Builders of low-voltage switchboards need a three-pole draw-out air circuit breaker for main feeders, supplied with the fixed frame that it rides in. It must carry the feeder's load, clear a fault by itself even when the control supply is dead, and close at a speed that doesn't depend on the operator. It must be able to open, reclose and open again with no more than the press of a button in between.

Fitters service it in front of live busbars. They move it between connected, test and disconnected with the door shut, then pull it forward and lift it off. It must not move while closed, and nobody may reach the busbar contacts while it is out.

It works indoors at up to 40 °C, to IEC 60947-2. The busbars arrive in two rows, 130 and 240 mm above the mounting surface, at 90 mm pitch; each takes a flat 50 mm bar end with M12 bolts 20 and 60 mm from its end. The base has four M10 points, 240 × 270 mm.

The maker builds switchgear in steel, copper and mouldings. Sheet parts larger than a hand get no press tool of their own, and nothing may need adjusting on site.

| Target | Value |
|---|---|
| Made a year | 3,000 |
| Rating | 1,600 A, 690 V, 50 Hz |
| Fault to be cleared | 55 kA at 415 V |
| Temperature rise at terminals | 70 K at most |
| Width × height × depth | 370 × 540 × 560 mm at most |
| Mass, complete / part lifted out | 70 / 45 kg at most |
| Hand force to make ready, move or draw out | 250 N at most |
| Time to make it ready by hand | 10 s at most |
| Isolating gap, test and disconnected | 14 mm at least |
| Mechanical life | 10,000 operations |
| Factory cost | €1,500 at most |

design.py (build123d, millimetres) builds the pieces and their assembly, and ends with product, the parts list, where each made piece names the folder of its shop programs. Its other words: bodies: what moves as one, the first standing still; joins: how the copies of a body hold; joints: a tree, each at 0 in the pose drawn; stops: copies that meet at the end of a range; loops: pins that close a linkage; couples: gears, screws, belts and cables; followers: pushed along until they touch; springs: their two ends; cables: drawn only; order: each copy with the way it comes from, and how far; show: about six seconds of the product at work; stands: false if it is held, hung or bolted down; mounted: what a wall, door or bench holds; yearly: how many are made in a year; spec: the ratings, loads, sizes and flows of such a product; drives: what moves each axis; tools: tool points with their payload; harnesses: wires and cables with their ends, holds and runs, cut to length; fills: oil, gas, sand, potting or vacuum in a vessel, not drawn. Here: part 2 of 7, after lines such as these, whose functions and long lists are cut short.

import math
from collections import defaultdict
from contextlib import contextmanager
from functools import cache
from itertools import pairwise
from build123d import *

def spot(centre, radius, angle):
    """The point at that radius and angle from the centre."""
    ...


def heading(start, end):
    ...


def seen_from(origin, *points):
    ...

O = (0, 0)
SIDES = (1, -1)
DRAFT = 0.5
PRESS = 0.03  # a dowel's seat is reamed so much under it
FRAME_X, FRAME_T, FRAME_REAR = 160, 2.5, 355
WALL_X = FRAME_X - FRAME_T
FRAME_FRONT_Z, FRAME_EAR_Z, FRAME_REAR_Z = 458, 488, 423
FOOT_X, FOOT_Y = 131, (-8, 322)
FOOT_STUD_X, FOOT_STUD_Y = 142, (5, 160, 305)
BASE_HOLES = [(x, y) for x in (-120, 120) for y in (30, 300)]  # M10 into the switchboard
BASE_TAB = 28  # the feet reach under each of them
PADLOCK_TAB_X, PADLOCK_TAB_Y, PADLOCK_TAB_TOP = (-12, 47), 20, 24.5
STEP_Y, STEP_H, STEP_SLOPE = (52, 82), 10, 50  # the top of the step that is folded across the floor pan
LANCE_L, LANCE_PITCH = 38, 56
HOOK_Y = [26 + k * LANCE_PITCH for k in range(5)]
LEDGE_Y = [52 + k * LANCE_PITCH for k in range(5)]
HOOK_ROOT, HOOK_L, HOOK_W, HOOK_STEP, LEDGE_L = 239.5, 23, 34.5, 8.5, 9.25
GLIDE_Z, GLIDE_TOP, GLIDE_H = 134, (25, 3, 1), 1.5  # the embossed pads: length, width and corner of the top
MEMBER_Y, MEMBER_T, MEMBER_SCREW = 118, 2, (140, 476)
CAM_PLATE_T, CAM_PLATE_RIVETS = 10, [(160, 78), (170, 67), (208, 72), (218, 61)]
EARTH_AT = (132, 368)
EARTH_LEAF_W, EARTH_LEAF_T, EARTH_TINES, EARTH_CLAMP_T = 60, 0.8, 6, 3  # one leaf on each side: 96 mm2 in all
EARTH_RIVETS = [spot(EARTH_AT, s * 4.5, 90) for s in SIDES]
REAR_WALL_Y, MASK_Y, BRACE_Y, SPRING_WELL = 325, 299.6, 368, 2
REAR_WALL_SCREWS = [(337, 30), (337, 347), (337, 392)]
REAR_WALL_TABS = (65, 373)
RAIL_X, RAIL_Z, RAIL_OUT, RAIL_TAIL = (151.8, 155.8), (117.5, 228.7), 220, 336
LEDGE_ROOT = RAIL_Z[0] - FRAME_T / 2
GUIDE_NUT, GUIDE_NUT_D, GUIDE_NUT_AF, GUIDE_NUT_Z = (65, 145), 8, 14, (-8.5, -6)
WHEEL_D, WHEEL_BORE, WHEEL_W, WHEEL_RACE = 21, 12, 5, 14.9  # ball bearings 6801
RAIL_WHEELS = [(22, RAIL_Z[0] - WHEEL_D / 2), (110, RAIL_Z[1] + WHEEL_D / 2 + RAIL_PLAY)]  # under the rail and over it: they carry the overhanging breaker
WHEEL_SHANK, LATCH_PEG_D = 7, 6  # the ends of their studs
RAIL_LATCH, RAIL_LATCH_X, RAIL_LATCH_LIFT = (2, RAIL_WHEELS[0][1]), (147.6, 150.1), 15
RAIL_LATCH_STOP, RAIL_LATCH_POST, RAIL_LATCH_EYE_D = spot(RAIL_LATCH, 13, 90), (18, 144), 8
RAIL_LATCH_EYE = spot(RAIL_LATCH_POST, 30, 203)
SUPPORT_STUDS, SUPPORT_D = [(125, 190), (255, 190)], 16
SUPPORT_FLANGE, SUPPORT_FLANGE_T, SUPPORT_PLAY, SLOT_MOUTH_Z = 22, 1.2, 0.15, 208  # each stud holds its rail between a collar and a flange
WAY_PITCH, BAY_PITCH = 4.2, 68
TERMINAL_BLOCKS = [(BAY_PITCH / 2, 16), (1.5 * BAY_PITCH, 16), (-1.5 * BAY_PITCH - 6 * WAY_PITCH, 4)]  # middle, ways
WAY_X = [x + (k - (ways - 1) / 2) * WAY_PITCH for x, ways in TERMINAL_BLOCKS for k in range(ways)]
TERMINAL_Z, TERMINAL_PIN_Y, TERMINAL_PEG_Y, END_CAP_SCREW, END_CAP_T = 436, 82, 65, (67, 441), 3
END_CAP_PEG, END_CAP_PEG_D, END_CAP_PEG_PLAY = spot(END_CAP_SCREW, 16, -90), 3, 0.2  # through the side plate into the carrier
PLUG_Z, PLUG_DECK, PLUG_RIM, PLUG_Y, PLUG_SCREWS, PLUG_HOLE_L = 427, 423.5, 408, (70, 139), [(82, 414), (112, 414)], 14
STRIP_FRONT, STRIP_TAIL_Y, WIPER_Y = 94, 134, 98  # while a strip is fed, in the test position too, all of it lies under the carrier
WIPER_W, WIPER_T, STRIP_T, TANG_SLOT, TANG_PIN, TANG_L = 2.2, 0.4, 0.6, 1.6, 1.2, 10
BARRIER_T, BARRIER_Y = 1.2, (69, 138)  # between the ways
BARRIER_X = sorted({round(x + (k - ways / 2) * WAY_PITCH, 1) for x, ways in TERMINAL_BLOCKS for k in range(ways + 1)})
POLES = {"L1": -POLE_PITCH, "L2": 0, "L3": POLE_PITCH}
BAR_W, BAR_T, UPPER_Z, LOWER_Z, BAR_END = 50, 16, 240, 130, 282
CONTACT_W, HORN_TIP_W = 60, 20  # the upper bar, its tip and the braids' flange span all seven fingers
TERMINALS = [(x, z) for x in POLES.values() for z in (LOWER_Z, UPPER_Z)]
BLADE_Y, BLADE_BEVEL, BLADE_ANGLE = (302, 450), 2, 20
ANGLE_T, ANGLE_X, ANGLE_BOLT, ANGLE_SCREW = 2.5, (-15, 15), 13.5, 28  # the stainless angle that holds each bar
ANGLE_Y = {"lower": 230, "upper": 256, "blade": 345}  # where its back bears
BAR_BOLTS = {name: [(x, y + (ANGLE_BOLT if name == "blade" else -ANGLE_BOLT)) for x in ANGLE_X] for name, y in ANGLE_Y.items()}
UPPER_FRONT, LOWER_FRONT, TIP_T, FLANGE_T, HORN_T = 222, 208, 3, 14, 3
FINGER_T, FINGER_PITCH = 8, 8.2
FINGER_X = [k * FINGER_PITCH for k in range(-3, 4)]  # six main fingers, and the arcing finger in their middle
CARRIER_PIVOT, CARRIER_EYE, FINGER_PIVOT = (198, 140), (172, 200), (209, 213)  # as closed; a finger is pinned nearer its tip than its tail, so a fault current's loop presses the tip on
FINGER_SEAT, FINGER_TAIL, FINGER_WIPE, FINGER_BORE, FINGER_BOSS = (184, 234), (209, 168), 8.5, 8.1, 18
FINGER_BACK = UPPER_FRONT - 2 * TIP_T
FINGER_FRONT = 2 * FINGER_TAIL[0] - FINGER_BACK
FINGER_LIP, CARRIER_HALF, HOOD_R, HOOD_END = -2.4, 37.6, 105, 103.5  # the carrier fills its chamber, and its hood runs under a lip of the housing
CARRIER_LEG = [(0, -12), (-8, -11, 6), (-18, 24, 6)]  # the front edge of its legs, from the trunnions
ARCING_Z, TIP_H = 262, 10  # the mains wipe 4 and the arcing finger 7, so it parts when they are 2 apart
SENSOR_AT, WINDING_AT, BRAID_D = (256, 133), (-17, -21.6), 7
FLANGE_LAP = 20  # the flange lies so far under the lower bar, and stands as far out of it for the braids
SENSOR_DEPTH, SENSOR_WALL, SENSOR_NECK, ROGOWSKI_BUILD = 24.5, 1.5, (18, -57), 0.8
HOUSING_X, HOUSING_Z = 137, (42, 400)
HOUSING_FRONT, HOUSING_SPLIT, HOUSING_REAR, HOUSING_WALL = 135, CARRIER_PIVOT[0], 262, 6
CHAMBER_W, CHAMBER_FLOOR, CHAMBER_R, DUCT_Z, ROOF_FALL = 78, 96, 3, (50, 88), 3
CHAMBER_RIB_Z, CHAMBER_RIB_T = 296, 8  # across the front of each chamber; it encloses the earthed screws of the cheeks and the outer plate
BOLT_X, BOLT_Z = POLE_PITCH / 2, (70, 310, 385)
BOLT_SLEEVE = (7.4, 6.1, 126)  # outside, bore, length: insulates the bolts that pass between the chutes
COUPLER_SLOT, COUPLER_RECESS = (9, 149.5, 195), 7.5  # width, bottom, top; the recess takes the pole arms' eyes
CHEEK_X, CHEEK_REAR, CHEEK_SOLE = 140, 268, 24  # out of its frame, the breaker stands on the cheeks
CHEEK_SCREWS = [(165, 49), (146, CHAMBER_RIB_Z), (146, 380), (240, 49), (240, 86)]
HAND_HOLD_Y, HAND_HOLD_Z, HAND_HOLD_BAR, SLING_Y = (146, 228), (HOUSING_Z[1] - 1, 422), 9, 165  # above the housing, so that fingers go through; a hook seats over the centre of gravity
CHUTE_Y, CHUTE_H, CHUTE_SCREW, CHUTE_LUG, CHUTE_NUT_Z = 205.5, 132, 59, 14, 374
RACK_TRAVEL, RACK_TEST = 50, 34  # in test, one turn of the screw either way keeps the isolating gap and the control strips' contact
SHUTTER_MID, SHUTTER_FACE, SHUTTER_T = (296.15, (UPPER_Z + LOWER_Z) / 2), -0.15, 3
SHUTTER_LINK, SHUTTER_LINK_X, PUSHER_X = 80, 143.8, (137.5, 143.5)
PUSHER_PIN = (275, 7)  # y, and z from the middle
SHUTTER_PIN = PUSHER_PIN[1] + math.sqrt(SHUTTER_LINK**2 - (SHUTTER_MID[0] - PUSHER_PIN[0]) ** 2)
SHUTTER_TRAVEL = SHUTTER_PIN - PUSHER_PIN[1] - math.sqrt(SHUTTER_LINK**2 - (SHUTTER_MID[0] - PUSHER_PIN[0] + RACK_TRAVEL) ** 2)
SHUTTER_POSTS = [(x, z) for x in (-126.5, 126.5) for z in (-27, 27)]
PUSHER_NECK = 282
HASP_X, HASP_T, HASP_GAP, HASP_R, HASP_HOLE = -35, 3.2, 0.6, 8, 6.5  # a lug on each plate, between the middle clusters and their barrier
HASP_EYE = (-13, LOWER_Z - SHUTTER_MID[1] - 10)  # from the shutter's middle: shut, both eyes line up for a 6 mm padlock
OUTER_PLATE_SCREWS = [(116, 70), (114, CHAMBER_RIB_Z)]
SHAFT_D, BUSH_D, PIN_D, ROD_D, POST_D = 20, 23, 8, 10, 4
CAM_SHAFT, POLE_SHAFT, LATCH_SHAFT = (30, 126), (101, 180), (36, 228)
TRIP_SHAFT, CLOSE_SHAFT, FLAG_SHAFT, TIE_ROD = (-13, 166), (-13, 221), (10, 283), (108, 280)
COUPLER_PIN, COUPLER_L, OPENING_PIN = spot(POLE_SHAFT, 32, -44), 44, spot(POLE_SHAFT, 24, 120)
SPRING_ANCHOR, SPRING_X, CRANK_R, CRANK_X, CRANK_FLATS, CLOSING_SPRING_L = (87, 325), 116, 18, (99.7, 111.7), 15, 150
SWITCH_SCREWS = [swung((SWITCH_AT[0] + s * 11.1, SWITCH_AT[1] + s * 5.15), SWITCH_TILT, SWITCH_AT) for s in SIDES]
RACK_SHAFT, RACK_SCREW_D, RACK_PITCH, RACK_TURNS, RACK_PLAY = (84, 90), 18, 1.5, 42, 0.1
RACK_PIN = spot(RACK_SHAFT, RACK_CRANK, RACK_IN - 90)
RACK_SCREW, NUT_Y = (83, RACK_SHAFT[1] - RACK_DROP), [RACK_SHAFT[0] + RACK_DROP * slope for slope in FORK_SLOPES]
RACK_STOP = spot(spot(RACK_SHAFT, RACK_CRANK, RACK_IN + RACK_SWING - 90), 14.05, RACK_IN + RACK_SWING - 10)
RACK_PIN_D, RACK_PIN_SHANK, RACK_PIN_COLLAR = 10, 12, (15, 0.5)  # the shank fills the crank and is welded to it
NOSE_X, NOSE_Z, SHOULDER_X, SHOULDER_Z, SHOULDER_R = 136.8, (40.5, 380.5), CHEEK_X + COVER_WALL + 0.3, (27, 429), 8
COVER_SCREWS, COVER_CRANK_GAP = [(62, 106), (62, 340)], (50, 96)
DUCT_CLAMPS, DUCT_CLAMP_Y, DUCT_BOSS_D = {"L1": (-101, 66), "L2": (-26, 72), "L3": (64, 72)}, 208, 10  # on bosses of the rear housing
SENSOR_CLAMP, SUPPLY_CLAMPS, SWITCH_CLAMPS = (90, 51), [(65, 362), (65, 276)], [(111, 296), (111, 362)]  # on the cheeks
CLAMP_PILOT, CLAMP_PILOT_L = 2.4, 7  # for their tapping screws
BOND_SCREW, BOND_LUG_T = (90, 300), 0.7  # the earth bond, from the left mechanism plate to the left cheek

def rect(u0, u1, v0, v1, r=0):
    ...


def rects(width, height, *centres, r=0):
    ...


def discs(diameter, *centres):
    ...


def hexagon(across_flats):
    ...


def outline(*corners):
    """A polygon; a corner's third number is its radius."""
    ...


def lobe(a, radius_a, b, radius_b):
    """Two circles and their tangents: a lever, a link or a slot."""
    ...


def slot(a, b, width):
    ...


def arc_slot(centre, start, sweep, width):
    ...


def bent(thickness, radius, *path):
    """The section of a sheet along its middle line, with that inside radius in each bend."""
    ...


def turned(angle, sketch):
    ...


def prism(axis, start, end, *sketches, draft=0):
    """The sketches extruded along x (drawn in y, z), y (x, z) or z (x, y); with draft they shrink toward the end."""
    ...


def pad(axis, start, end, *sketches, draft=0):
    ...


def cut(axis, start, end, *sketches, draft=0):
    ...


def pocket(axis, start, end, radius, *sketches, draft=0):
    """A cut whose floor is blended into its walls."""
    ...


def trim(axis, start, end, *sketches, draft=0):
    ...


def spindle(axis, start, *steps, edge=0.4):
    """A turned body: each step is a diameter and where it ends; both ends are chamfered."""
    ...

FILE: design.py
# ---------------------------------------------------------------- guide frame


@cache
def pierced_side_plate():
    """The right side plate before its lances and pads are struck."""
    middle = FRAME_X - FRAME_T / 2
    front = [(0, FRAME_FRONT_Z, 8), (0, 205), (30, 205, 2), (30, 169, 2), (0, 169), (0, 153), (16, 153, 2), (16, 110, 2), (0, 110), (0, 99), (-8, 97, 2), (-8, 67, 2), (11, 65, 2), (11, 30, 2), (FOOT_Y[0], 22, 4)]
    rear = [(FRAME_REAR, 9, 3), (FRAME_REAR, 130), (362, 133), (362, 314), (FRAME_REAR, 317), (FRAME_REAR, FRAME_REAR_Z, 3)]
    ear = [(182, FRAME_REAR_Z, 4), (150, FRAME_EAR_Z, 6), (MEMBER_Y + 2 * FRAME_T, FRAME_EAR_Z), (MEMBER_Y + 2 * FRAME_T, FRAME_FRONT_Z)]
    with BuildPart() as plate:
        pad("x", WALL_X, FRAME_X, outline(*front, (FOOT_Y[0], 2 * FRAME_T), (FOOT_Y[1], 2 * FRAME_T), (FOOT_Y[1], 9), *rear, *ear))
        pad("y", *FOOT_Y, bent(FRAME_T, FRAME_T, (FOOT_X, FRAME_T / 2), (middle, FRAME_T / 2), (middle, 8)))
        pad("z", 465, FRAME_EAR_Z, bent(FRAME_T, FRAME_T, (FOOT_X, MEMBER_Y + FRAME_T / 2), (middle, MEMBER_Y + FRAME_T / 2), (middle, MEMBER_Y + 8)))
        windows = [rect(*w, 1.5) for w in ((135, 253, 267, 312), (57, 137, 164, 199), (216, 296, 164, 199), (47, 69, 280, 308), (117, 123, 283, 307), (13, 29, 436, 451), (7, 19, 389, 410), (32, 56, 142, 154))]
        slots = [slot((24, 71), (32, 71), 9), slot((52, 65), (72, 65), 11), rects(40, 4.4, *[(328, z) for z in REAR_WALL_TABS])]
        holes = [discs(26, (37, 369), (285, 83)), discs(20, (101, 271)), discs(13, (298, 360), (258, 47)), discs(9, (105, 90), (75, 15))]  # slings; earth bolts M12
        small = [discs(5.2, (36, 295), (92, 300), (36, 275), (191, 252), (52, 246), (215, 376), (41, 182), (75, 101), (4, 89), GUIDE_NUT, *CAM_PLATE_RIVETS, *REAR_WALL_SCREWS), discs(4.1, *EARTH_RIVETS), discs(3.4, END_CAP_SCREW), discs(END_CAP_PEG_D + 0.1, END_CAP_PEG)]
        cut("x", WALL_X, FRAME_X, *windows, *slots, *holes, *small, discs(WHEEL_SHANK, *RAIL_WHEELS))
        bolts = [hole for hole in BASE_HOLES if hole[0] > 0]
        pad("z", 0, FRAME_T, *[rect(x - BASE_TAB / 2, FOOT_STUD_X, y - BASE_TAB / 2, y + BASE_TAB / 2, 5) for x, y in bolts])
        cut("z", 0, FRAME_T, discs(6, *[(FOOT_STUD_X, y) for y in FOOT_STUD_Y]), discs(11, *bolts))
        cut("y", MEMBER_Y, MEMBER_Y + FRAME_T, discs(5, MEMBER_SCREW))
    return plate.part


@cache
def make_right_side_plate():
    middle, slope = FRAME_X - FRAME_T / 2, HOOK_STEP * math.sqrt(2)
    hook = bent(FRAME_T, 1, (middle, HOOK_ROOT + 3), (middle, HOOK_ROOT), (middle - HOOK_STEP, HOOK_ROOT - HOOK_STEP), (middle - HOOK_STEP, HOOK_ROOT - HOOK_STEP - HOOK_L + slope))  # over the rail's top edge
    ledge = outline((FRAME_X, RAIL_Z[0] - 5), (FRAME_X, RAIL_Z[0], 0.5), (middle - LEDGE_L, RAIL_Z[0]), (middle - LEDGE_L, RAIL_Z[0] - FRAME_T), (WALL_X, RAIL_Z[0] - FRAME_T, 1), (WALL_X, RAIL_Z[0] - 5))  # under it
    (length, width, corner), run = GLIDE_TOP, 2 * GLIDE_H
    glides = rects(length + run, width + run, *[(y, GLIDE_Z) for y in LEDGE_Y], r=corner + GLIDE_H)
    with BuildPart() as plate:
        add(pierced_side_plate())
        for section, places, length, window in ((hook, HOOK_Y, HOOK_W, (HOOK_ROOT - HOOK_L, HOOK_ROOT + 1)), (ledge, LEDGE_Y, LANCE_L, (LEDGE_ROOT - 2.25, LEDGE_ROOT + LEDGE_L))):
            cut("x", WALL_X, FRAME_X, *[rect(y - length / 2, y + length / 2, *window) for y in places])
            add([tab for y in places for tab in prism("y", y - length / 2, y + length / 2, section)])
        pad("x", WALL_X, WALL_X - GLIDE_H, glides, draft=45)
        cut("x", FRAME_X, FRAME_X - GLIDE_H, glides, draft=45)
    return plate.part


def other_hand(piece):
    with BuildPart() as mirrored:
        add(piece)
        mirror(about=Plane.YZ, mode=Mode.REPLACE)
    return mirrored.part


@cache
def make_left_side_plate():
    return other_hand(make_right_side_plate())


@cache
def make_floor_pan():
    half, (front, rear), (left, right), root = WALL_X - 3, FOOT_Y, PADLOCK_TAB_X, PADLOCK_TAB_Y + 8
    notch = [(left - 6, front, 10), (left - 6, root, 2), (left, root, 2), (left, root - 3), (right, root - 3), (right, root, 1), (right + 3, root, 1)]
    tongue = [(right + 3, 3, 4), (64, 3, 4), (64, 38, 2), (80, 38, 2), (80, front, 3)]
    low, run, (near, far) = 1.5 * FRAME_T, STEP_H / math.tan(math.radians(STEP_SLOPE)), STEP_Y
    step = [(near - run - 3, low), (near - run, low), (near, low + STEP_H), (far, low + STEP_H), (far + run, low), (far + run + 3, low)]
    with BuildPart() as pan:
        pad("z", FRAME_T, 2 * FRAME_T, outline((-half, front, 2), *notch, *tongue, (half, front, 2), (half, rear, 2), (-half, rear, 2)))
        pad("x", left, right, bent(FRAME_T, FRAME_T, (root, 1.5 * FRAME_T), (PADLOCK_TAB_Y, 1.5 * FRAME_T), (PADLOCK_TAB_Y, PADLOCK_TAB_TOP)))
        fillet(pan.edges().filter_by(Axis.Y).group_by(Axis.Z)[-1], 4)
        cut("z", FRAME_T, 2 * FRAME_T, rect(-half, half, step[0][0], step[-1][0]))
        pad("x", -half, half, bent(FRAME_T, FRAME_T, *step))
        cut("y", PADLOCK_TAB_Y - 2, PADLOCK_TAB_Y + 2, discs(9, (6, 14.5)), discs(5, (29, 12.5)))
        cut("z", FRAME_T, 2 * FRAME_T, discs(11, *BASE_HOLES), discs(6.6, *[(s * FOOT_STUD_X, y) for s in SIDES for y in FOOT_STUD_Y]), discs(6, (57, 11)))
        cut("z", FRAME_T, 2 * FRAME_T, rects(70, 40, *[(x, y) for x in POLES.values() for y in (202, 262)], r=4))  # air inlets
    return pan.part


@cache
def make_cross_member():
    web, lip = MEMBER_Y - MEMBER_T / 2, FRAME_FRONT_Z + MEMBER_T / 2
    with BuildPart() as member:
        pad("x", -154, 154, bent(MEMBER_T, MEMBER_T, (100.5, lip), (web, lip), (web, 486)))
        cut("y", 110, MEMBER_Y, rects(22, 22, *[((k - 1.5) * 71, FRAME_FRONT_Z) for k in range(4)], r=1))  # through the bend, for cable ties
        cut("y", 112, MEMBER_Y, discs(5.5, *[(s * x, z) for s in SIDES for x, z in (MEMBER_SCREW, (116, 475.5), (87, 479), (11.5, 478.5))]))
    return member.part


@cache
def make_cam_plate():
    front, back = RACK_PIN[0] - RACK_PIN_D / 2 - RACK_PLAY, RACK_PIN[0] + RACK_PIN_D / 2 + RACK_PLAY  # the crank pin leaves over the low front wall
    with BuildPart() as plate:
        pad("x", 0, CAM_PLATE_T, outline((42, 38, 4), (230, 38, 4), (230, 88, 4), (140, 88, 4), (125, 80, 4), (back, 80, 1), (back, 51, 5), (front, 51, 5), (front, 68, 1.5), (42, 68, 4)))
        cut("x", 0, CAM_PLATE_T, discs(5.2, *CAM_PLATE_RIVETS))
    return plate.part


@cache
def make_rail():
    (low, top), t = RAIL_Z, RAIL_X[1] - RAIL_X[0]
    lug = [(-6, RAIL_LATCH[1] - 7, 5), (9, RAIL_LATCH[1] - 7, 5), (9, low, 1)]  # for the latch
    mouth = [(SUPPORT_D / 2, SLOT_MOUTH_Z), (SUPPORT_FLANGE / 2 + 0.5, SLOT_MOUTH_Z + 3.5), (SUPPORT_FLANGE / 2 + 0.5, top)]  # leads a stud in as the breaker is lowered
    with BuildPart() as rail:
        pad("x", 0, t, outline(*lug, (RAIL_TAIL, low, 4), (RAIL_TAIL, top, 2), (6, top, 2), (4, 219), (-12, 219, 4), (-12, 153, 4), (12, 153, 3), (12, 138, 3), (-6, 138, 3)))
        cut("x", 0, t, rect(4, 18, 171, 202, 3), slot(spot(GUIDE_NUT, 0.4, 0), spot(GUIDE_NUT, RAIL_OUT - 0.4, 0), GUIDE_NUT_D + 1))
        cut("x", 0, t, discs(5, RAIL_LATCH), discs(POST_D, RAIL_LATCH_STOP, RAIL_LATCH_POST))
        for y, z in SUPPORT_STUDS:  # the breaker lifts out only when it is disconnected
            cut("x", 0, t, slot((y, z + 0.2), (y - RACK_TRAVEL, z + 0.2), SUPPORT_D + 0.4) + slot((y - RACK_TRAVEL, z + 0.2), (y - RACK_TRAVEL, top), SUPPORT_D + 0.4))
            cut("x", 0, t, outline(*[(y - RACK_TRAVEL + s * half, height) for s in SIDES for half, height in mouth[::s]]))
    return rail.part


@cache
def make_guide_nut():
    end, shoulder = GUIDE_NUT_Z
    with BuildPart() as nut:  # z = 0 on the side plate's inner face; the rail's slot ends on it
        spindle("z", end, (GUIDE_NUT_D, 0), edge=0.3)
        pad("z", end, shoulder, hexagon(GUIDE_NUT_AF))
        cut("z", end, 0, discs(5, O))
    return nut.part


@cache
def make_rail_latch():
    (peg, _), stop, eye = seen_from(RAIL_LATCH, RAIL_WHEELS[0], RAIL_LATCH_STOP, RAIL_LATCH_EYE)
    face, sole, t = peg + LATCH_PEG_D / 2 + 0.3, LATCH_PEG_D / 2 + 0.2, RAIL_LATCH_X[1] - RAIL_LATCH_X[0]
    hook = [(9, sole, 2), (face, sole, 0.5), (face, -1.5), (face + 1.2, -1.5), (face + 7, 5, 1), (face + 7, 10, 2)]  # rides over the front wheel's peg and drops behind it
    with BuildPart() as latch:
        pad("x", 0, t, outline((-16, 6, 2), (-6, -7, 5), (6, -7, 5), *hook, (13, 10, 4), (8, 18.5, 4), (eye[0], 18.5, 1), (eye[0], 28), (-16, 28, 1)) + discs(RAIL_LATCH_EYE_D, eye))
        cut("x", 0, t, discs(6.2, O), discs(3, eye), arc_slot(O, stop, -RAIL_LATCH_LIFT, POST_D + 0.2))
    return latch.part


def wheel_stud(spun):
    head, high, seat = 9, 0.8, RAIL_X[0] - WALL_X
    tail = [(WHEEL_SHANK, FRAME_T), (head, FRAME_T + high)] if spun else [(WHEEL_SHANK, FRAME_T + round(high * (head / WHEEL_SHANK) ** 2, 1))]
    with BuildPart() as stud:  # x = 0 on the side plate's inner face
        spindle("x", RAIL_LATCH_X[0] - WALL_X, (LATCH_PEG_D, seat - 1.4), (14, seat), (WHEEL_BORE + 0.01, 0), *tail)
    return stud.part


@cache
def make_wheel_stud():
    return wheel_stud(spun=True)


def angle_screws(z, up):
    """Where the angles of a row of bars are screwed down."""
    return [(x + dx, z + up * (BAR_T / 2 + ANGLE_SCREW)) for x in POLES.values() for dx in ANGLE_X]


def rail_notches():
    """For the rails' tails"""
    return prism("y", REAR_WALL_Y, RAIL_TAIL + 1, *[rect(s * (RAIL_X[0] - 1.4), s * FRAME_X, RAIL_Z[0] - 2, RAIL_Z[1] + 2) for s in SIDES], draft=3)


def blade_slots():
    """Through the sleeves"""
    return prism("y", REAR_WALL_Y, ANGLE_Y["blade"], rects(BAR_W + 1, BAR_T + 1, *TERMINALS), draft=DRAFT)


@cache
def make_rear_wall():
    web, mid, half, seat = REAR_WALL_Y + 5, SHUTTER_MID[1], WALL_X, ANGLE_Y["blade"]
    pushers = [(s * sum(PUSHER_X) / 2, mid) for s in SIDES]
    posts = [(x, mid + z) for x, z in SHUTTER_POSTS]
    screws = angle_screws(LOWER_Z, 1) + angle_screws(UPPER_Z, 1)
    ribs_x, ribs_z = (3.5 - half, -BOLT_X, BOLT_X, half - 3.5), (12.5, 70, LOWER_Z, mid, UPPER_Z, 305, 362, FRAME_REAR_Z - 4.5)
    with BuildPart() as wall:
        pad("y", REAR_WALL_Y, FRAME_REAR, rect(-half, half, 9, FRAME_REAR_Z - 1, 3), draft=DRAFT)
        pocket("y", FRAME_REAR, web, 2.5, *[rect(x0 + 2.5, x1 - 2.5, z0 + 2.5, z1 - 2.5, 4) for x0, x1 in pairwise(ribs_x) for z0, z1 in pairwise(ribs_z)], draft=1)
        pad("y", web, seat, rects(BAR_W + 14, BAR_T + 14, *TERMINALS, r=4), *[slot((x, z - ANGLE_SCREW), (x, z), 11) for x, z in screws], draft=1)  # sleeves, and the angles' seats
        pad("y", web, BRACE_Y, discs(16, *pushers), rects(298, 14, (0, LOWER_Z), (0, UPPER_Z), r=3), draft=1)  # guides; beams that brace the blades against a fault's force
        pad("y", web, RAIL_TAIL + 6, *[rect(s * (RAIL_X[0] - 6), s * (half - 2), RAIL_Z[0] - 7, RAIL_Z[1] + 7, 2) for s in SIDES], draft=1)
        add(rail_notches(), mode=Mode.SUBTRACT)
        pad("y", web, 344, rects(18, 12, *[(s * (half - 12), z) for s in SIDES for _, z in REAR_WALL_SCREWS], r=2), draft=1)
        pad("y", REAR_WALL_Y, 348, rects(8, 4.2, *[(s * (FRAME_X - 4), z) for s in SIDES for z in REAR_WALL_TABS]), draft=DRAFT)
        pad("y", REAR_WALL_Y, MASK_Y, rects(264, 172, (0, mid), r=4), draft=DRAFT)  # the mask that the shutters close
        cut("y", MASK_Y, REAR_WALL_Y, rects(60, 53, *TERMINALS, r=2), rects(20, 53, *[(s * BOLT_X, z) for s in SIDES for z in (LOWER_Z, UPPER_Z)], r=2), rects(240, 47, (0, mid), r=2), draft=1)
        pad("y", MASK_Y, MASK_Y - 6.9, discs(7, *posts), draft=DRAFT)
        cut("y", MASK_Y - 6.9, MASK_Y + 7, discs(2.5, *posts), draft=DRAFT)
        add(blade_slots(), mode=Mode.SUBTRACT)
        cut("y", BRACE_Y, seat, rects(BAR_W + 0.7, BAR_T, *TERMINALS), draft=DRAFT)
        cut("y", BRACE_Y, REAR_WALL_Y, rects(6.9, 6.9, *pushers), draft=DRAFT)
        cut("y", REAR_WALL_Y, REAR_WALL_Y + SPRING_WELL, discs(12, *pushers), draft=1)
        cut("y", seat, web, discs(4.2, *screws), draft=DRAFT)
        for side in SIDES:
            cut("x", side * half, side * (half - 16), discs(4, *REAR_WALL_SCREWS))
    return wall.part


@cache
def make_blade():
    (tip, end), half = BLADE_Y, BAR_T / 2
    land = tip + BLADE_BEVEL / math.tan(math.radians(BLADE_ANGLE))
    with BuildPart() as blade:
        pad("x", -BAR_W / 2, BAR_W / 2, outline((tip, BLADE_BEVEL - half), (land, -half), (end, -half), (end, half), (land, half), (tip, half - BLADE_BEVEL)))
        cut("z", -half, half, discs(6.6, *BAR_BOLTS["blade"]), discs(13.5, (0, end - 20), (0, end - 60)))  # bar end 50, DIN 43673
    return blade.part


@cache
def make_bar_angle():
    middle = ANGLE_T / 2
    with BuildPart() as angle:  # y = 0 at its back, z = 0 on the bar
        pad("x", -23, 23, bent(ANGLE_T, ANGLE_T, (-ANGLE_BOLT - 7.5, middle), (-middle, middle), (-middle, ANGLE_SCREW + 7)))
        fillet(angle.edges().filter_by(Axis.Z).group_by(Axis.Y)[0] + angle.edges().filter_by(Axis.Y).group_by(Axis.Z)[-1], 4)
        cut("z", 0, ANGLE_T, discs(6.6, *[(x, -ANGLE_BOLT) for x in ANGLE_X]))
        cut("y", -ANGLE_T, 0, discs(5.3, *[(x, ANGLE_SCREW) for x in ANGLE_X]))
    return angle.part


def shutter_plate(hand):
    """The upper plate (1), or the lower (-1), which lies turned over behind it."""
    eye, inner = (hand * HASP_EYE[0], hand * HASP_EYE[1] + SHUTTER_TRAVEL), HASP_X - hand * HASP_GAP / 2
    tip, low, high = eye[0] - hand * HASP_R, eye[1] - HASP_R, eye[1] + (4 if hand > 0 else 1) * HASP_R  # the upper plate's lug reaches down past its edge
    strips = [(z - SHUTTER_MID[1] + SHUTTER_TRAVEL - 1, z - SHUTTER_MID[1] + SHUTTER_TRAVEL + 28) for z in (LOWER_Z, UPPER_Z)]  # each covers half a row of blades
    half = [(119, strips[0][0], 2), (119, -36, 2), (134, -36, 2), (134, SHUTTER_PIN - 5), (PUSHER_X[1], SHUTTER_PIN - 5), (PUSHER_X[1], SHUTTER_PIN + 5), (134, SHUTTER_PIN + 5), (134, strips[1][1], 3)]
    with BuildPart() as hasp:
        pad("y", SHUTTER_FACE, tip, rect(inner, inner - hand * HASP_T, low, high), draft=DRAFT)
        fillet(hasp.edges().filter_by(Axis.X).group_by(Axis.Y, reverse=hand < 0)[0], HASP_R - 1)
        cut("x", inner - HASP_T, inner + HASP_T, discs(HASP_HOLE, eye))
    with BuildPart() as plate:
        pad("y", SHUTTER_FACE, SHUTTER_FACE - SHUTTER_T, outline(*half, *[(-p[0], *p[1:]) for p in half[::-1]]))
        cut("y", SHUTTER_FACE, SHUTTER_FACE - SHUTTER_T, rect(-119, 119, strips[0][1], strips[1][0], 2), *[slot((x, z), (x, z + SHUTTER_TRAVEL), 7.3) for x, z in SHUTTER_POSTS])
        for side in SIDES:
            for face in (-4, 4):
                pad("y", SHUTTER_FACE, face, rect(side * 134.5, side * PUSHER_X[1], SHUTTER_PIN - 4.5, SHUTTER_PIN + 4.5), draft=1)
            cut("x", side * PUSHER_X[1], side * 135.6, discs(POST_D, (0, SHUTTER_PIN)))
        add(hasp.part)
    return plate.part


@cache
def make_upper_shutter_plate():
    return shutter_plate(1)


@cache
def make_lower_shutter_plate():
    return shutter_plate(-1)


@cache
def make_shutter_link():
    with BuildPart() as link:
        pad("x", 0, 2, slot(O, (SHUTTER_LINK, 0), 10.4))
        cut("x", 0, 2, discs(POST_D + 0.2, O, (SHUTTER_LINK, 0)))
    return link.part


@cache
def make_shutter_pusher():
    half = [(CHEEK_REAR, 14, 2), (PUSHER_NECK, 14, 2), (PUSHER_NECK, 3), (BRACE_Y + RACK_TRAVEL - 3, 3, 1)]  # its tail fills the guide at full travel
    with BuildPart() as pusher:
        pad("x", 0, 6, outline(*half, *[(p[0], -p[1], *p[2:]) for p in half[::-1]]))
        cut("x", 0, 6, discs(POST_D, *[(PUSHER_PIN[0], s * PUSHER_PIN[1]) for s in SIDES]))
    return pusher.part


def tang(shoulder, way, length, slot_w, pin_w):
    """A contact seen from the front: full width up to its shoulder, then two barbs that bite into the slot, then the pin."""
    barb, root, pin = slot_w / 2 + 0.04, slot_w / 2 - 0.1, pin_w / 2
    half = [(WIPER_W, -10), (WIPER_W, 0), (root, 0), (barb, 0.2), (barb, 0.8), (root, 1.2), (barb, 1.4), (barb, 2), (pin, 2.8), (pin, length - 1), (pin - 0.3, length)]
    return outline(*[(s * x, shoulder + way * z) for s in SIDES for x, z in half[::s]])


def tang_slots(y, width, thickness):
    ways = [(x, y) for x in WAY_X]
    return rects(width, thickness, *ways) + rects(1, 1.4, *ways)  # the cross stiffens the core pin


def block_pegs(middle, ways):
    return [(middle + s * (ways / 2 - 1) * WAY_PITCH, TERMINAL_PEG_Y) for s in SIDES]

@cache
def make_terminal_carrier():
    floor, roof = TERMINAL_Z - 3, HOUSING_X - 0.6
    spare = [x for bay in (-1.5, -0.5) for k in range(17) if (x := bay * BAY_PITCH + (k - 8) * WAY_PITCH) > -117 and k < 16]
    with BuildPart() as carrier:
        pad("z", floor, TERMINAL_Z, rect(-WALL_X, WALL_X, 57, 100) + rect(-roof, roof, 99, BARRIER_Y[1] + 0.5))
        pad("z", floor, PLUG_DECK + 1, rects(BARRIER_T, BARRIER_Y[1] - BARRIER_Y[0], *[(x, sum(BARRIER_Y) / 2) for x in BARRIER_X], r=0.5), draft=DRAFT)  # shroud the wipers
        pad("z", floor, SHOULDER_Z[1] + 0.6, rect(-roof, roof, 57, 60), draft=1)  # keeps fingers off the strips
        pad("z", TERMINAL_Z, FRAME_FRONT_Z, *[rects(ways * WAY_PITCH - 4, 3, (x, 103)) for x, ways in TERMINAL_BLOCKS], draft=DRAFT)  # take the wipers' thrust to the cross member
        for start, end in ((TERMINAL_Z, FRAME_FRONT_Z - 0.2), (floor, 403)):
            pad("z", start, end, rects(4.4, 43, *[(s * (WALL_X - 2.2), 78.5) for s in SIDES]), draft=DRAFT)
        pad("z", TERMINAL_Z, 456, rects(3, 41, *[(s * 138, 78.5) for s in SIDES]), draft=DRAFT)
        pad("z", TERMINAL_Z, 445, rect(-118, -0.5, 61, 63.5), draft=1)
        pad("z", TERMINAL_Z, 444.5, rects(1.8, 30, *[(x, 73) for x in spare]), draft=1)  # guides of the spare bays
        cut("z", floor, TERMINAL_Z, tang_slots(TERMINAL_PIN_Y, TANG_SLOT, WIPER_T), discs(3, *[peg for block in TERMINAL_BLOCKS for peg in block_pegs(*block)]))
        for side in SIDES:
            cut("x", side * WALL_X, side * (WALL_X - 5), discs(2.3, END_CAP_SCREW), discs(END_CAP_PEG_D, END_CAP_PEG))
    return carrier.part


@cache
def make_end_cap():
    top = FRAME_FRONT_Z - END_CAP_SCREW[1]
    with BuildPart() as cap:  # x = 0 on the side plate's outer face; the lip lies on its top edge
        for face in (END_CAP_T, -FRAME_T):
            pad("x", 0, face, rect(-25, 25, -29, top + 2, 1), draft=1)
        trim("y", -25, 25, outline((0, -29), (1, -29), (END_CAP_T, -17), (END_CAP_T, top + 2, 1.5), (-FRAME_T, top + 2), (-FRAME_T, top), (0, top)))
        pad("x", 0, -FRAME_T - 4, discs(END_CAP_PEG_D - END_CAP_PEG_PLAY, *seen_from(END_CAP_SCREW, END_CAP_PEG)), draft=DRAFT)
        cut("x", END_CAP_T, 1.5, discs(6.2, O), draft=1)
        cut("x", 0, END_CAP_T, discs(3.2, O))
    return cap.part


def terminal_block(ways):
    half, ways_x = ways * WAY_PITCH / 2, [(k - (ways - 1) / 2) * WAY_PITCH for k in range(ways)]
    with BuildPart() as block:
        pad("x", -half, half, outline((58, 0), (99, 0), (99, 27), (76, 27), (64, 21), (64, 16), (58, 16)))
        cut("z", 0, 16, rects(2.2, 6, *[(x, 58) for x in ways_x]))
        cut("z", 14, 27, rects(2.8, 5, *[(x, 71) for x in ways_x]), discs(2.8, *[(x, 86) for x in ways_x]))  # release slots, wire entries
        cut("z", 0, 11, rects(TANG_PIN, WIPER_T, *[(x, TERMINAL_PIN_Y) for x in ways_x]))
        pad("z", 0, -3, discs(2.9, *block_pegs(0, ways)))
        pad("z", -3, -5, discs(3.7, *block_pegs(0, ways)), draft=18)  # split pegs snap under the carrier
        cut("z", 0, -5, rects(1, 4, *block_pegs(0, ways)))
    return block.part


@cache
def make_terminal_block():
    return terminal_block(16)


@cache
def make_short_terminal_block():
    return terminal_block(4)


@cache
def make_control_contact():
    with BuildPart() as contact:  # wipes a strip on the breaker
        pad("x", -WIPER_W / 2, WIPER_W / 2, bent(WIPER_T, 1.2, (TERMINAL_PIN_Y, TERMINAL_Z + TANG_L), (TERMINAL_PIN_Y, TERMINAL_Z - 4.5), (WIPER_Y, PLUG_Z + 0.72), (WIPER_Y + 4, PLUG_Z + 3)))
        trim("y", *PLUG_Y, tang(TERMINAL_Z - 3, 1, TANG_L + 3, TANG_SLOT, TANG_PIN))
    return contact.part


@cache
def make_earth_leaf():
    root, tip, half, pitch = -EARTH_LEAF_T / 2, CHEEK_X - WALL_X + EARTH_LEAF_T / 2, EARTH_LEAF_W / 2, EARTH_LEAF_W / EARTH_TINES
    with BuildPart() as leaf:  # about its rivets, x = 0 on the side plate; each tine wipes the breaker's cheek
        pad("z", -half, half, bent(EARTH_LEAF_T, 2, (root, -7), (root, 9), (tip, 38), (tip, 43), (tip + 4.5, 51)))
        for k in range(1, EARTH_TINES):
            cut("z", k * pitch - half - 0.6, k * pitch - half + 0.6, Pos(root, 9) * turned(heading((root, 9), (tip, 38)), rect(3, 50, -12, 12)))
        cut("x", -EARTH_LEAF_T, 0, discs(4.1, *seen_from(EARTH_AT, *EARTH_RIVETS)))
    return leaf.part


@cache
def make_earth_clamp():
    with BuildPart() as clamp:  # presses the leaf's whole root on the side plate
        pad("x", -EARTH_LEAF_T, -EARTH_LEAF_T - EARTH_CLAMP_T, rects(14, EARTH_LEAF_W, O, r=2) - discs(4.1, *seen_from(EARTH_AT, *EARTH_RIVETS)))
    return clamp.part


# ---------------------------------------------------------------- housing and poles


def housing_rooms(back):
    """The poles' chambers in the half that ends there, rounded where the arc's pressure bends their walls."""
    floor, ledge = back + math.copysign(HOUSING_WALL, HOUSING_SPLIT - back), HOUSING_Z[1] - CHUTE_LUG
    over, under = (CHAMBER_RIB_Z + s * CHAMBER_RIB_T / 2 for s in SIDES)
    rooms = [(CHAMBER_FLOOR, 410, floor)] if back > HOUSING_SPLIT else [(CHAMBER_FLOOR, 410, CHUTE_Y - 50.5), (CHAMBER_FLOOR, under, floor), (over, ledge - 12, floor), (ledge - 0.5, 410, back)]
    cores = [(room, depth) for z0, z1, depth in rooms for room in prism("y", HOUSING_SPLIT, depth, rects(CHAMBER_W, z1 - z0, *[(x, (z0 + z1) / 2) for x in POLES.values()], r=CHAMBER_R + 1), draft=DRAFT)]
    return [room.fillet(CHAMBER_R, room.edges().filter_by_position(Axis.Y, floor - 0.1, floor + 0.1)) if depth == floor else room for room, depth in cores]


def over_roof(back):
    """The top of each half falls away from the split, so that its mould shuts on a slope over the chambers."""
    end, top = back + math.copysign(1, back - HOUSING_SPLIT), HOUSING_Z[1]
    eave = top - abs(end - HOUSING_SPLIT) * math.tan(math.radians(ROOF_FALL))
    return prism("x", -CHEEK_X, CHEEK_X, outline((HOUSING_SPLIT, top), (end, eave), (end, top + 20), (HOUSING_SPLIT, top + 20)))


def bolt_holes(back):
    return prism("y", back, HOUSING_SPLIT, discs(BOLT_SLEEVE[0] + 1.2, *[(s * BOLT_X, z) for s in SIDES for z in BOLT_Z]), draft=DRAFT)


def housing_half(back):
    """A tray from the split to its back, with the rooms cored, the carriers' seats and the bolt holes."""
    floor = back + math.copysign(HOUSING_WALL, HOUSING_SPLIT - back)
    pad("y", HOUSING_SPLIT, back, rect(-HOUSING_X, HOUSING_X, HOUSING_Z[0], HOUSING_Z[1] + 5, 3), draft=DRAFT)
    add(over_roof(back), mode=Mode.SUBTRACT)
    cut("y", HOUSING_SPLIT, floor, rect(-129, 129, *DUCT_Z, 3), draft=DRAFT)  # wiring duct
    for room in housing_rooms(back):
        add(room, mode=Mode.SUBTRACT)
    screws = [p for p in CHEEK_SCREWS if (p[0] < HOUSING_SPLIT) == (back < HOUSING_SPLIT)]
    for y, z in [p for p in screws if p[1] < CHAMBER_FLOOR]:
        pad("y", floor, y + math.copysign(7, y - floor), rects(17, 12, *[(s * (HOUSING_X - 12), z) for s in SIDES], r=2), draft=1)
    pad("y", floor, HOUSING_SPLIT, discs(14, *[(s * BOLT_X, BOLT_Z[0]) for s in SIDES]), draft=DRAFT)
    add(bolt_holes(back), mode=Mode.SUBTRACT)
    add([seat for x in POLES.values() for seat in prism("x", x - 44, x + 44, discs(12.2, CARRIER_PIVOT))], mode=Mode.SUBTRACT)
    for side in SIDES:
        cut("x", side * HOUSING_X, side * (HOUSING_X - 16), discs(4, *screws))


def barrier_joints(play):
    """The tongues that keep gas from crossing between the poles, or out to the cheeks."""
    sleeve, (_, pivot), top = BOLT_SLEEVE[0] / 2 + 0.1, CARRIER_PIVOT, HOUSING_Z[1] - 2
    low, trunnions = (CHAMBER_FLOOR - 4, pivot - 7), (pivot - 8, pivot + 8)
    inner = [(BOLT_X, 2, span) for span in (low, (pivot + 7, BOLT_Z[1] - sleeve), (BOLT_Z[1] + sleeve, BOLT_Z[2] - sleeve), (BOLT_Z[2] + sleeve, top))]
    outer = [(HOUSING_X - 4, 1.3, span) for span in (low, (pivot + 7, top))]
    return [rect(s * x - half - play, s * x + half + play, z0 - play, z1 + play) for s in SIDES for x, half, (z0, z1) in (*inner, (BOLT_X, 0.9 + play, trunnions), *outer)]


def barrier_grooves():
    return prism("y", HOUSING_SPLIT, HOUSING_SPLIT + 4.3, *barrier_joints(0.2), draft=3)


def nut_slots(side, face):
    return prism("y", face, CHUTE_Y + side * (CHUTE_SCREW - 6), rects(10.6, 5.8, *[(x, CHUTE_NUT_Z - 2.75) for x in POLES.values()]), draft=DRAFT)


def chute_seat(side, face, root, end):
    """A boss under each chute's lug, with a slot from the housing's face for the nut."""
    y, ledge = CHUTE_Y + side * CHUTE_SCREW, HOUSING_Z[1] - CHUTE_LUG
    pad("y", root, end, *[rect(x - 11, x + 11, CHUTE_NUT_Z - 14, ledge - 0.05, 2) for x in POLES.values()], draft=DRAFT)
    add(nut_slots(side, face), mode=Mode.SUBTRACT)
    cut("z", ledge + 1, CHUTE_NUT_Z - 9, discs(6.6, *[(x, y) for x in POLES.values()]))


def coupler_windows(wider, higher, radius):
    width, low, high = COUPLER_SLOT
    return rects(width + wider, high - low + higher, *[(x, (low + high) / 2) for x in POLES.values()], r=radius)


def arm_recesses():
    return prism("y", HOUSING_FRONT, HOUSING_FRONT + COUPLER_RECESS, coupler_windows(16, 5, 3), draft=1)


def floor_gaps(wider, higher):
    """Where each sensor's neck passes down into the wiring duct."""
    half = (SENSOR_NECK[0] + wider) / 2
    return [rect(x - half, x + half, DUCT_Z[1] - higher, CHAMBER_FLOOR + higher) for x in POLES.values()]


@cache
def make_front_housing():
    floor, recess = HOUSING_FRONT + HOUSING_WALL, HOUSING_FRONT + COUPLER_RECESS
    with BuildPart() as lips:  # with the carriers' hoods they shut the arc off from the couplers' slots
        pad("y", floor, 167, *[rect(x - CHAMBER_W / 2 - 1, x + CHAMBER_W / 2 + 1, 225, 245) for x in POLES.values()], draft=1)
        cut("x", -HOUSING_X, HOUSING_X, discs(2 * HOOD_R + 2, CARRIER_PIVOT))
    with BuildPart() as housing:
        housing_half(HOUSING_FRONT)
        add(lips.part)
        pad("y", floor, recess + 2.8, coupler_windows(24, 13, 6), draft=1)
        add(arm_recesses(), mode=Mode.SUBTRACT)
        cut("y", recess + 2.8, recess, coupler_windows(0, 0, 0.5), draft=1)
        cut("y", HOUSING_FRONT, floor, rect(-118, -94, 56, 68, 4), discs(RACK_SCREW_D, RACK_SCREW), draft=1)  # sensor leads; the stowed crank
        pad("y", HOUSING_SPLIT, HOUSING_SPLIT + 4, *barrier_joints(0), draft=3)
        pad("y", HOUSING_SPLIT, ANGLE_Y["lower"] - 0.2, *floor_gaps(0.6, 0), draft=DRAFT)  # shut the floor in front of the sensors' necks
        pad("y", HOUSING_FRONT + HOUSING_WALL, HOUSING_FRONT + 20, discs(13, *OUTER_PLATE_SCREWS), draft=1)
        cut("y", HOUSING_FRONT, HOUSING_FRONT + 17, discs(5.3, *OUTER_PLATE_SCREWS), draft=DRAFT)
        chute_seat(-1, HOUSING_FRONT, floor, CHUTE_Y - 50.5)
    return housing.part


@cache
def make_rear_housing():
    floor, lower, upper = HOUSING_REAR - HOUSING_WALL, angle_screws(LOWER_Z, 1), angle_screws(UPPER_Z, -1)
    with BuildPart() as housing:
        housing_half(HOUSING_REAR)
        pad("y", floor, ANGLE_Y["lower"], discs(12, *lower), draft=1)
        pad("y", floor, 226, rects(CHAMBER_W + 2, 5, *[(x, SHUTTER_MID[1]) for x in POLES.values()]), draft=DRAFT)  # between line and load
        pad("y", HOUSING_REAR, HOUSING_REAR + 12, discs(11, *upper), draft=1)
        pad("y", HOUSING_REAR, CHEEK_REAR, rects(264, 5, *[(0, z) for z in (92, SHUTTER_MID[1], 280, 330, 365)], r=2), draft=2)  # against the arc's pressure
        pad("y", HOUSING_REAR, BAR_END + 4, rects(5, 200, *[(s * BOLT_X, 186) for s in SIDES], r=2), draft=1)  # barriers between the clusters
        cut("y", HOUSING_REAR, floor, *[rects((CONTACT_W if z == UPPER_Z else BAR_W) + 0.5, BAR_T + 0.5, (x, z)) for x, z in TERMINALS], draft=DRAFT)
        cut("y", HOUSING_REAR, floor, rects(17, 2 * CHUTE_LUG + 0.1, *[(x, HOUSING_Z[1]) for x in POLES.values()]), draft=DRAFT)  # for the chutes' lugs
        chute_seat(1, HOUSING_REAR + 11, HOUSING_REAR, HOUSING_REAR + 11)
        cut("y", HOUSING_SPLIT, floor, *floor_gaps(1, CHAMBER_R + 1.5), draft=DRAFT)
        add(barrier_grooves(), mode=Mode.SUBTRACT)
        pad("y", floor, DUCT_CLAMP_Y, discs(DUCT_BOSS_D, *DUCT_CLAMPS.values()), draft=1)  # for the sensor harness's clips
        cut("y", DUCT_CLAMP_Y, DUCT_CLAMP_Y + CLAMP_PILOT_L, discs(CLAMP_PILOT, *DUCT_CLAMPS.values()), draft=DRAFT)
        for name, screws in (("lower", lower), ("upper", upper)):
            cut("y", ANGLE_Y[name], ANGLE_Y[name] + 15, discs(4.2, *screws), draft=DRAFT)
    return housing.part


@cache
def make_cheek():
    t = CHEEK_X - HOUSING_X
    (front, rear), (low, high), top = HAND_HOLD_Y, HAND_HOLD_Z, PLUG_DECK - 1.3
    handle = [(rear + HAND_HOLD_BAR, HOUSING_Z[1], 4), (rear + HAND_HOLD_BAR, high + HAND_HOLD_BAR, 16), (front - HAND_HOLD_BAR + 5, high + HAND_HOLD_BAR, 6), (front - HAND_HOLD_BAR, top, 2)]
    with BuildPart() as cheek:
        pad("x", 0, t, outline((56, 41, 4), (70, 41, 4), (72, CHEEK_SOLE, 4), (CHEEK_REAR, CHEEK_SOLE, 4), (CHEEK_REAR, HOUSING_Z[1], 6), *handle, (72, top, 4), (56, 396, 4)))
        cut("x", 0, t, rect(front, rear, low, high, 8) + discs(20, (SLING_Y, high - 8.5)))
        cut("x", 0, t, discs(BUSH_D, POLE_SHAFT, RACK_SHAFT), discs(12, SPRING_ANCHOR), discs(10, *SUPPORT_STUDS))
        cut("x", 0, t, discs(5.2, *CHEEK_SCREWS, *PLUG_SCREWS, TIE_ROD), discs(3, *SWITCH_SCREWS), discs(4, *COVER_SCREWS), discs(PIN_D - PRESS, RACK_STOP))
        cut("x", 0, t, discs(4, *SWITCH_CLAMPS, *SUPPLY_CLAMPS, SENSOR_CLAMP), discs(5, BOND_SCREW))
    return cheek.part


@cache
def make_support_stud():
    collar, flange = RAIL_X[0] - SUPPORT_PLAY - CHEEK_X, RAIL_X[1] + SUPPORT_PLAY - CHEEK_X
    with BuildPart() as stud:  # z = 0 on the cheek's outer face
        spindle("z", HOUSING_X - CHEEK_X, (10, 0), (SUPPORT_FLANGE, collar), (SUPPORT_D, flange), (SUPPORT_FLANGE, flange + SUPPORT_FLANGE_T))
    return stud.part


def bar(width, front, *holes):
    """Flat copper about its own middle plane, tapped M5 in the rear end for the cluster."""
    with BuildPart() as copper:
        pad("y", front, BAR_END, rects(width, BAR_T, O))
        cut("z", -BAR_T / 2, BAR_T / 2, *holes)
        cut("y", BAR_END, BAR_END - 13, discs(5, O))
        cut("y", BAR_END, BAR_END - 16, discs(4.2, O))
    return copper.part


@cache
def make_upper_bar():
    return bar(CONTACT_W, UPPER_FRONT, discs(6.6, *BAR_BOLTS["upper"]))


@cache
def make_lower_bar():
    return bar(BAR_W, LOWER_FRONT, discs(6.6, *BAR_BOLTS["lower"]))


@cache
def make_fixed_tip():
    with BuildPart() as tip:
        pad("y", 0, -TIP_T, rects(CONTACT_W, BAR_T - 2, O))
    return tip.part


@cache
def make_horn_tip():
    with BuildPart() as tip:
        pad("y", 0, -TIP_T, rects(HORN_TIP_W, TIP_H, O))
    return tip.part


@cache
def make_arcing_horn():
    face = UPPER_FRONT + HORN_T / 2
    with BuildPart() as horn:  # z = 0 on the upper bar; its heel bears on the housing's wall, like the bar's angle
        pad("x", -BAR_W / 2, BAR_W / 2, bent(HORN_T, HORN_T, (ANGLE_Y["upper"], HORN_T / 2), (face, HORN_T / 2), (face, 22), (237, 39)))
        cut("z", 0, HORN_T, discs(6.6, *BAR_BOLTS["upper"]))
    return horn.part


@cache
def make_braid_flange():
    with BuildPart() as flange:  # z = 0 under the lower bar
        pad("z", 0, -FLANGE_T, rect(-CONTACT_W / 2, CONTACT_W / 2, LOWER_FRONT - FLANGE_LAP, LOWER_FRONT + FLANGE_LAP))
        cut("z", 0, -FLANGE_T, discs(6.6, *BAR_BOLTS["lower"]))
    return flange.part


def carrier_rooms():
    """For the fingers, whose tails stop on a lip, and for the braids."""
    half = len(FINGER_X) * FINGER_PITCH / 2 + 0.4
    return [room for depth, side, low, high in ((FINGER_LIP, half, -20, 110), (FINGER_LIP - 1, half, 33, 110), (-18, half + 1.5, -20, 29.5)) for room in prism("y", 22, depth, rect(-side, side, low, high), draft=DRAFT)]


@cache
def make_contact_carrier():
    eye, pin, seat = seen_from(CARRIER_PIVOT, CARRIER_EYE, FINGER_PIVOT, FINGER_SEAT)
    brim = spot(O, HOOD_R, HOOD_END)
    hood = [(-18, brim[1] - 8, 2), (brim[0], brim[1] - 3), (brim[0], HOOD_R + 2)]
    with BuildPart() as carrier:  # about its trunnions, as closed
        for y in (-26, 22):
            pad("y", 0, y, rect(-CARRIER_HALF, CARRIER_HALF, -14, HOOD_R + 2), draft=DRAFT)
        trim("x", -CARRIER_HALF, CARRIER_HALF, outline(*hood, (0, HOOD_R), (22, 83, 6), (22, 56, 6), (8, -11, 6), *CARRIER_LEG) & discs(2 * HOOD_R, O))
        for room in carrier_rooms():
            add(room, mode=Mode.SUBTRACT)
        cut("y", FINGER_LIP - 1, seat[0], discs(6.9, *[(x, seat[1]) for x in FINGER_X]), draft=DRAFT)
        cut("y", -18, -8, rects(19, 49, *[(s * 22.5, 59.5) for s in SIDES], r=2), rects(7.6, 45, (0, 57.5), r=2), draft=1)
        for side in SIDES:
            with BuildPart(mode=Mode.PRIVATE) as lug:
                pad("y", -17, eye[0] - 10, rect(side * 4.2, side * 12.4, 40, 80), draft=DRAFT)
                trim("x", -13, 13, lobe(eye, 9, (-10, eye[1]), 14))
            add(lug.part)
            pad("x", side * 32, side * (CHAMBER_W / 2 - 0.3), discs(17, O))
            pad("x", side * 32, side * 44, discs(12, O))
            for y in (-7, 7):
                cut("y", y, 0, rect(side * 43.6, side * 46, -8, 8), draft=1)
        cut("x", -CARRIER_HALF, CARRIER_HALF, discs(PIN_D - PRESS, pin))
        cut("x", -13, 13, discs(PIN_D, eye))
    return carrier.part


def sprung_finger(*head):
    """Tail, boss and spring seat, under the corners of that head."""
    (_, z), seat = FINGER_TAIL, FINGER_SEAT[1] - 0.5
    notch = [(FINGER_FRONT, seat + 5, 2), (FINGER_FRONT + 1, seat + 3.8, 1), (FINGER_FRONT + 1, seat - 3.8, 1), (FINGER_FRONT, seat - 5, 2)]
    with BuildPart() as finger:  # about its pin, as closed
        pad("x", -FINGER_T / 2, FINGER_T / 2, outline(*seen_from(FINGER_PIVOT, (FINGER_FRONT, z, 1.6), (FINGER_BACK, z, 1.6), *head, *notch)) + discs(FINGER_BOSS, O))
        cut("x", -FINGER_T / 2, FINGER_T / 2, discs(FINGER_BORE, O))
    return finger.part


@cache
def make_contact_finger():
    return sprung_finger((FINGER_BACK, UPPER_Z + 9, 3), (FINGER_FRONT, UPPER_Z + 9, 6))


@cache
def make_arcing_finger():
    return sprung_finger((FINGER_BACK, ARCING_Z + 7, 4), (213, 280, 2), (208, 280, 2), (FINGER_FRONT, 250, 10))


@cache
def make_moving_tip():
    with BuildPart() as tip:
        pad("y", 0, TIP_T, rects(FINGER_T, TIP_H, O))
        trim("x", -FINGER_T / 2, FINGER_T / 2, turned(90, discs(60, (0, 30 - TIP_T))))  # crowned, to roll
    return tip.part


@cache
def make_coupler():
    with BuildPart() as coupler:
        pad("x", -4, 4, slot(O, (COUPLER_L, 0), 15))
        cut("x", -4, 4, discs(PIN_D, O, (COUPLER_L, 0)))
    return coupler.part


def sensor_ring(outside, inside, drop=0):
    """Outline and window of the current sensor, drawn in from the case's by those amounts."""
    return rect(outside - 38, 38 - outside, outside + drop - 31, 25 - outside, 8 - outside), rect(-25.6 - inside, 25.6 + inside, -12.2 - inside - drop, 12.2 + inside, 1 + inside)


def sensor_neck(inset):
    width, end = SENSOR_NECK
    return rect(inset - width / 2, width / 2 - inset, end + inset, -20, 2.5 - inset)


def rogowski_ring(inset):
    """Of one section all round, so that the other poles' fields cancel."""
    return rects(71.8 - 2 * inset, 45 - 2 * inset, O, r=11.3 - inset) - rects(55.4 + 2 * inset, 28.6 + 2 * inset, O, r=3.1 + inset)


@cache
def make_sensor_case():
    with BuildPart() as case:
        pad("y", -SENSOR_DEPTH, 0, sensor_ring(0, 0)[0], sensor_neck(0), draft=DRAFT)
        trim("z", SENSOR_NECK[1], -SENSOR_NECK[1], rects(CHAMBER_W - 1.6, 4 * SENSOR_DEPTH, (0, -2 * SENSOR_DEPTH), r=CHAMBER_R))  # clears the chamber's corners
        pocket("y", -SENSOR_DEPTH, -SENSOR_WALL, 0.4, sensor_ring(SENSOR_WALL, 0)[0], sensor_neck(SENSOR_WALL), draft=DRAFT)
        pad("y", -SENSOR_WALL, -SENSOR_DEPTH, sensor_ring(0, 1.7)[1], draft=DRAFT)
        fillet(case.edges(Select.LAST).group_by(Axis.Y)[-1], 0.4)
        cut("y", 0, -SENSOR_DEPTH, sensor_ring(0, 0.2)[1], draft=DRAFT)
        pad("y", -SENSOR_DEPTH, -10, *[rect(x - 0.9, x + 0.9, LOWER_Z - SENSOR_AT[1] + s * (BAR_T / 2 + 0.05), s * 13) for x in ANGLE_X for s in SIDES], draft=DRAFT)  # ribs seat it on the bar
    return case.part
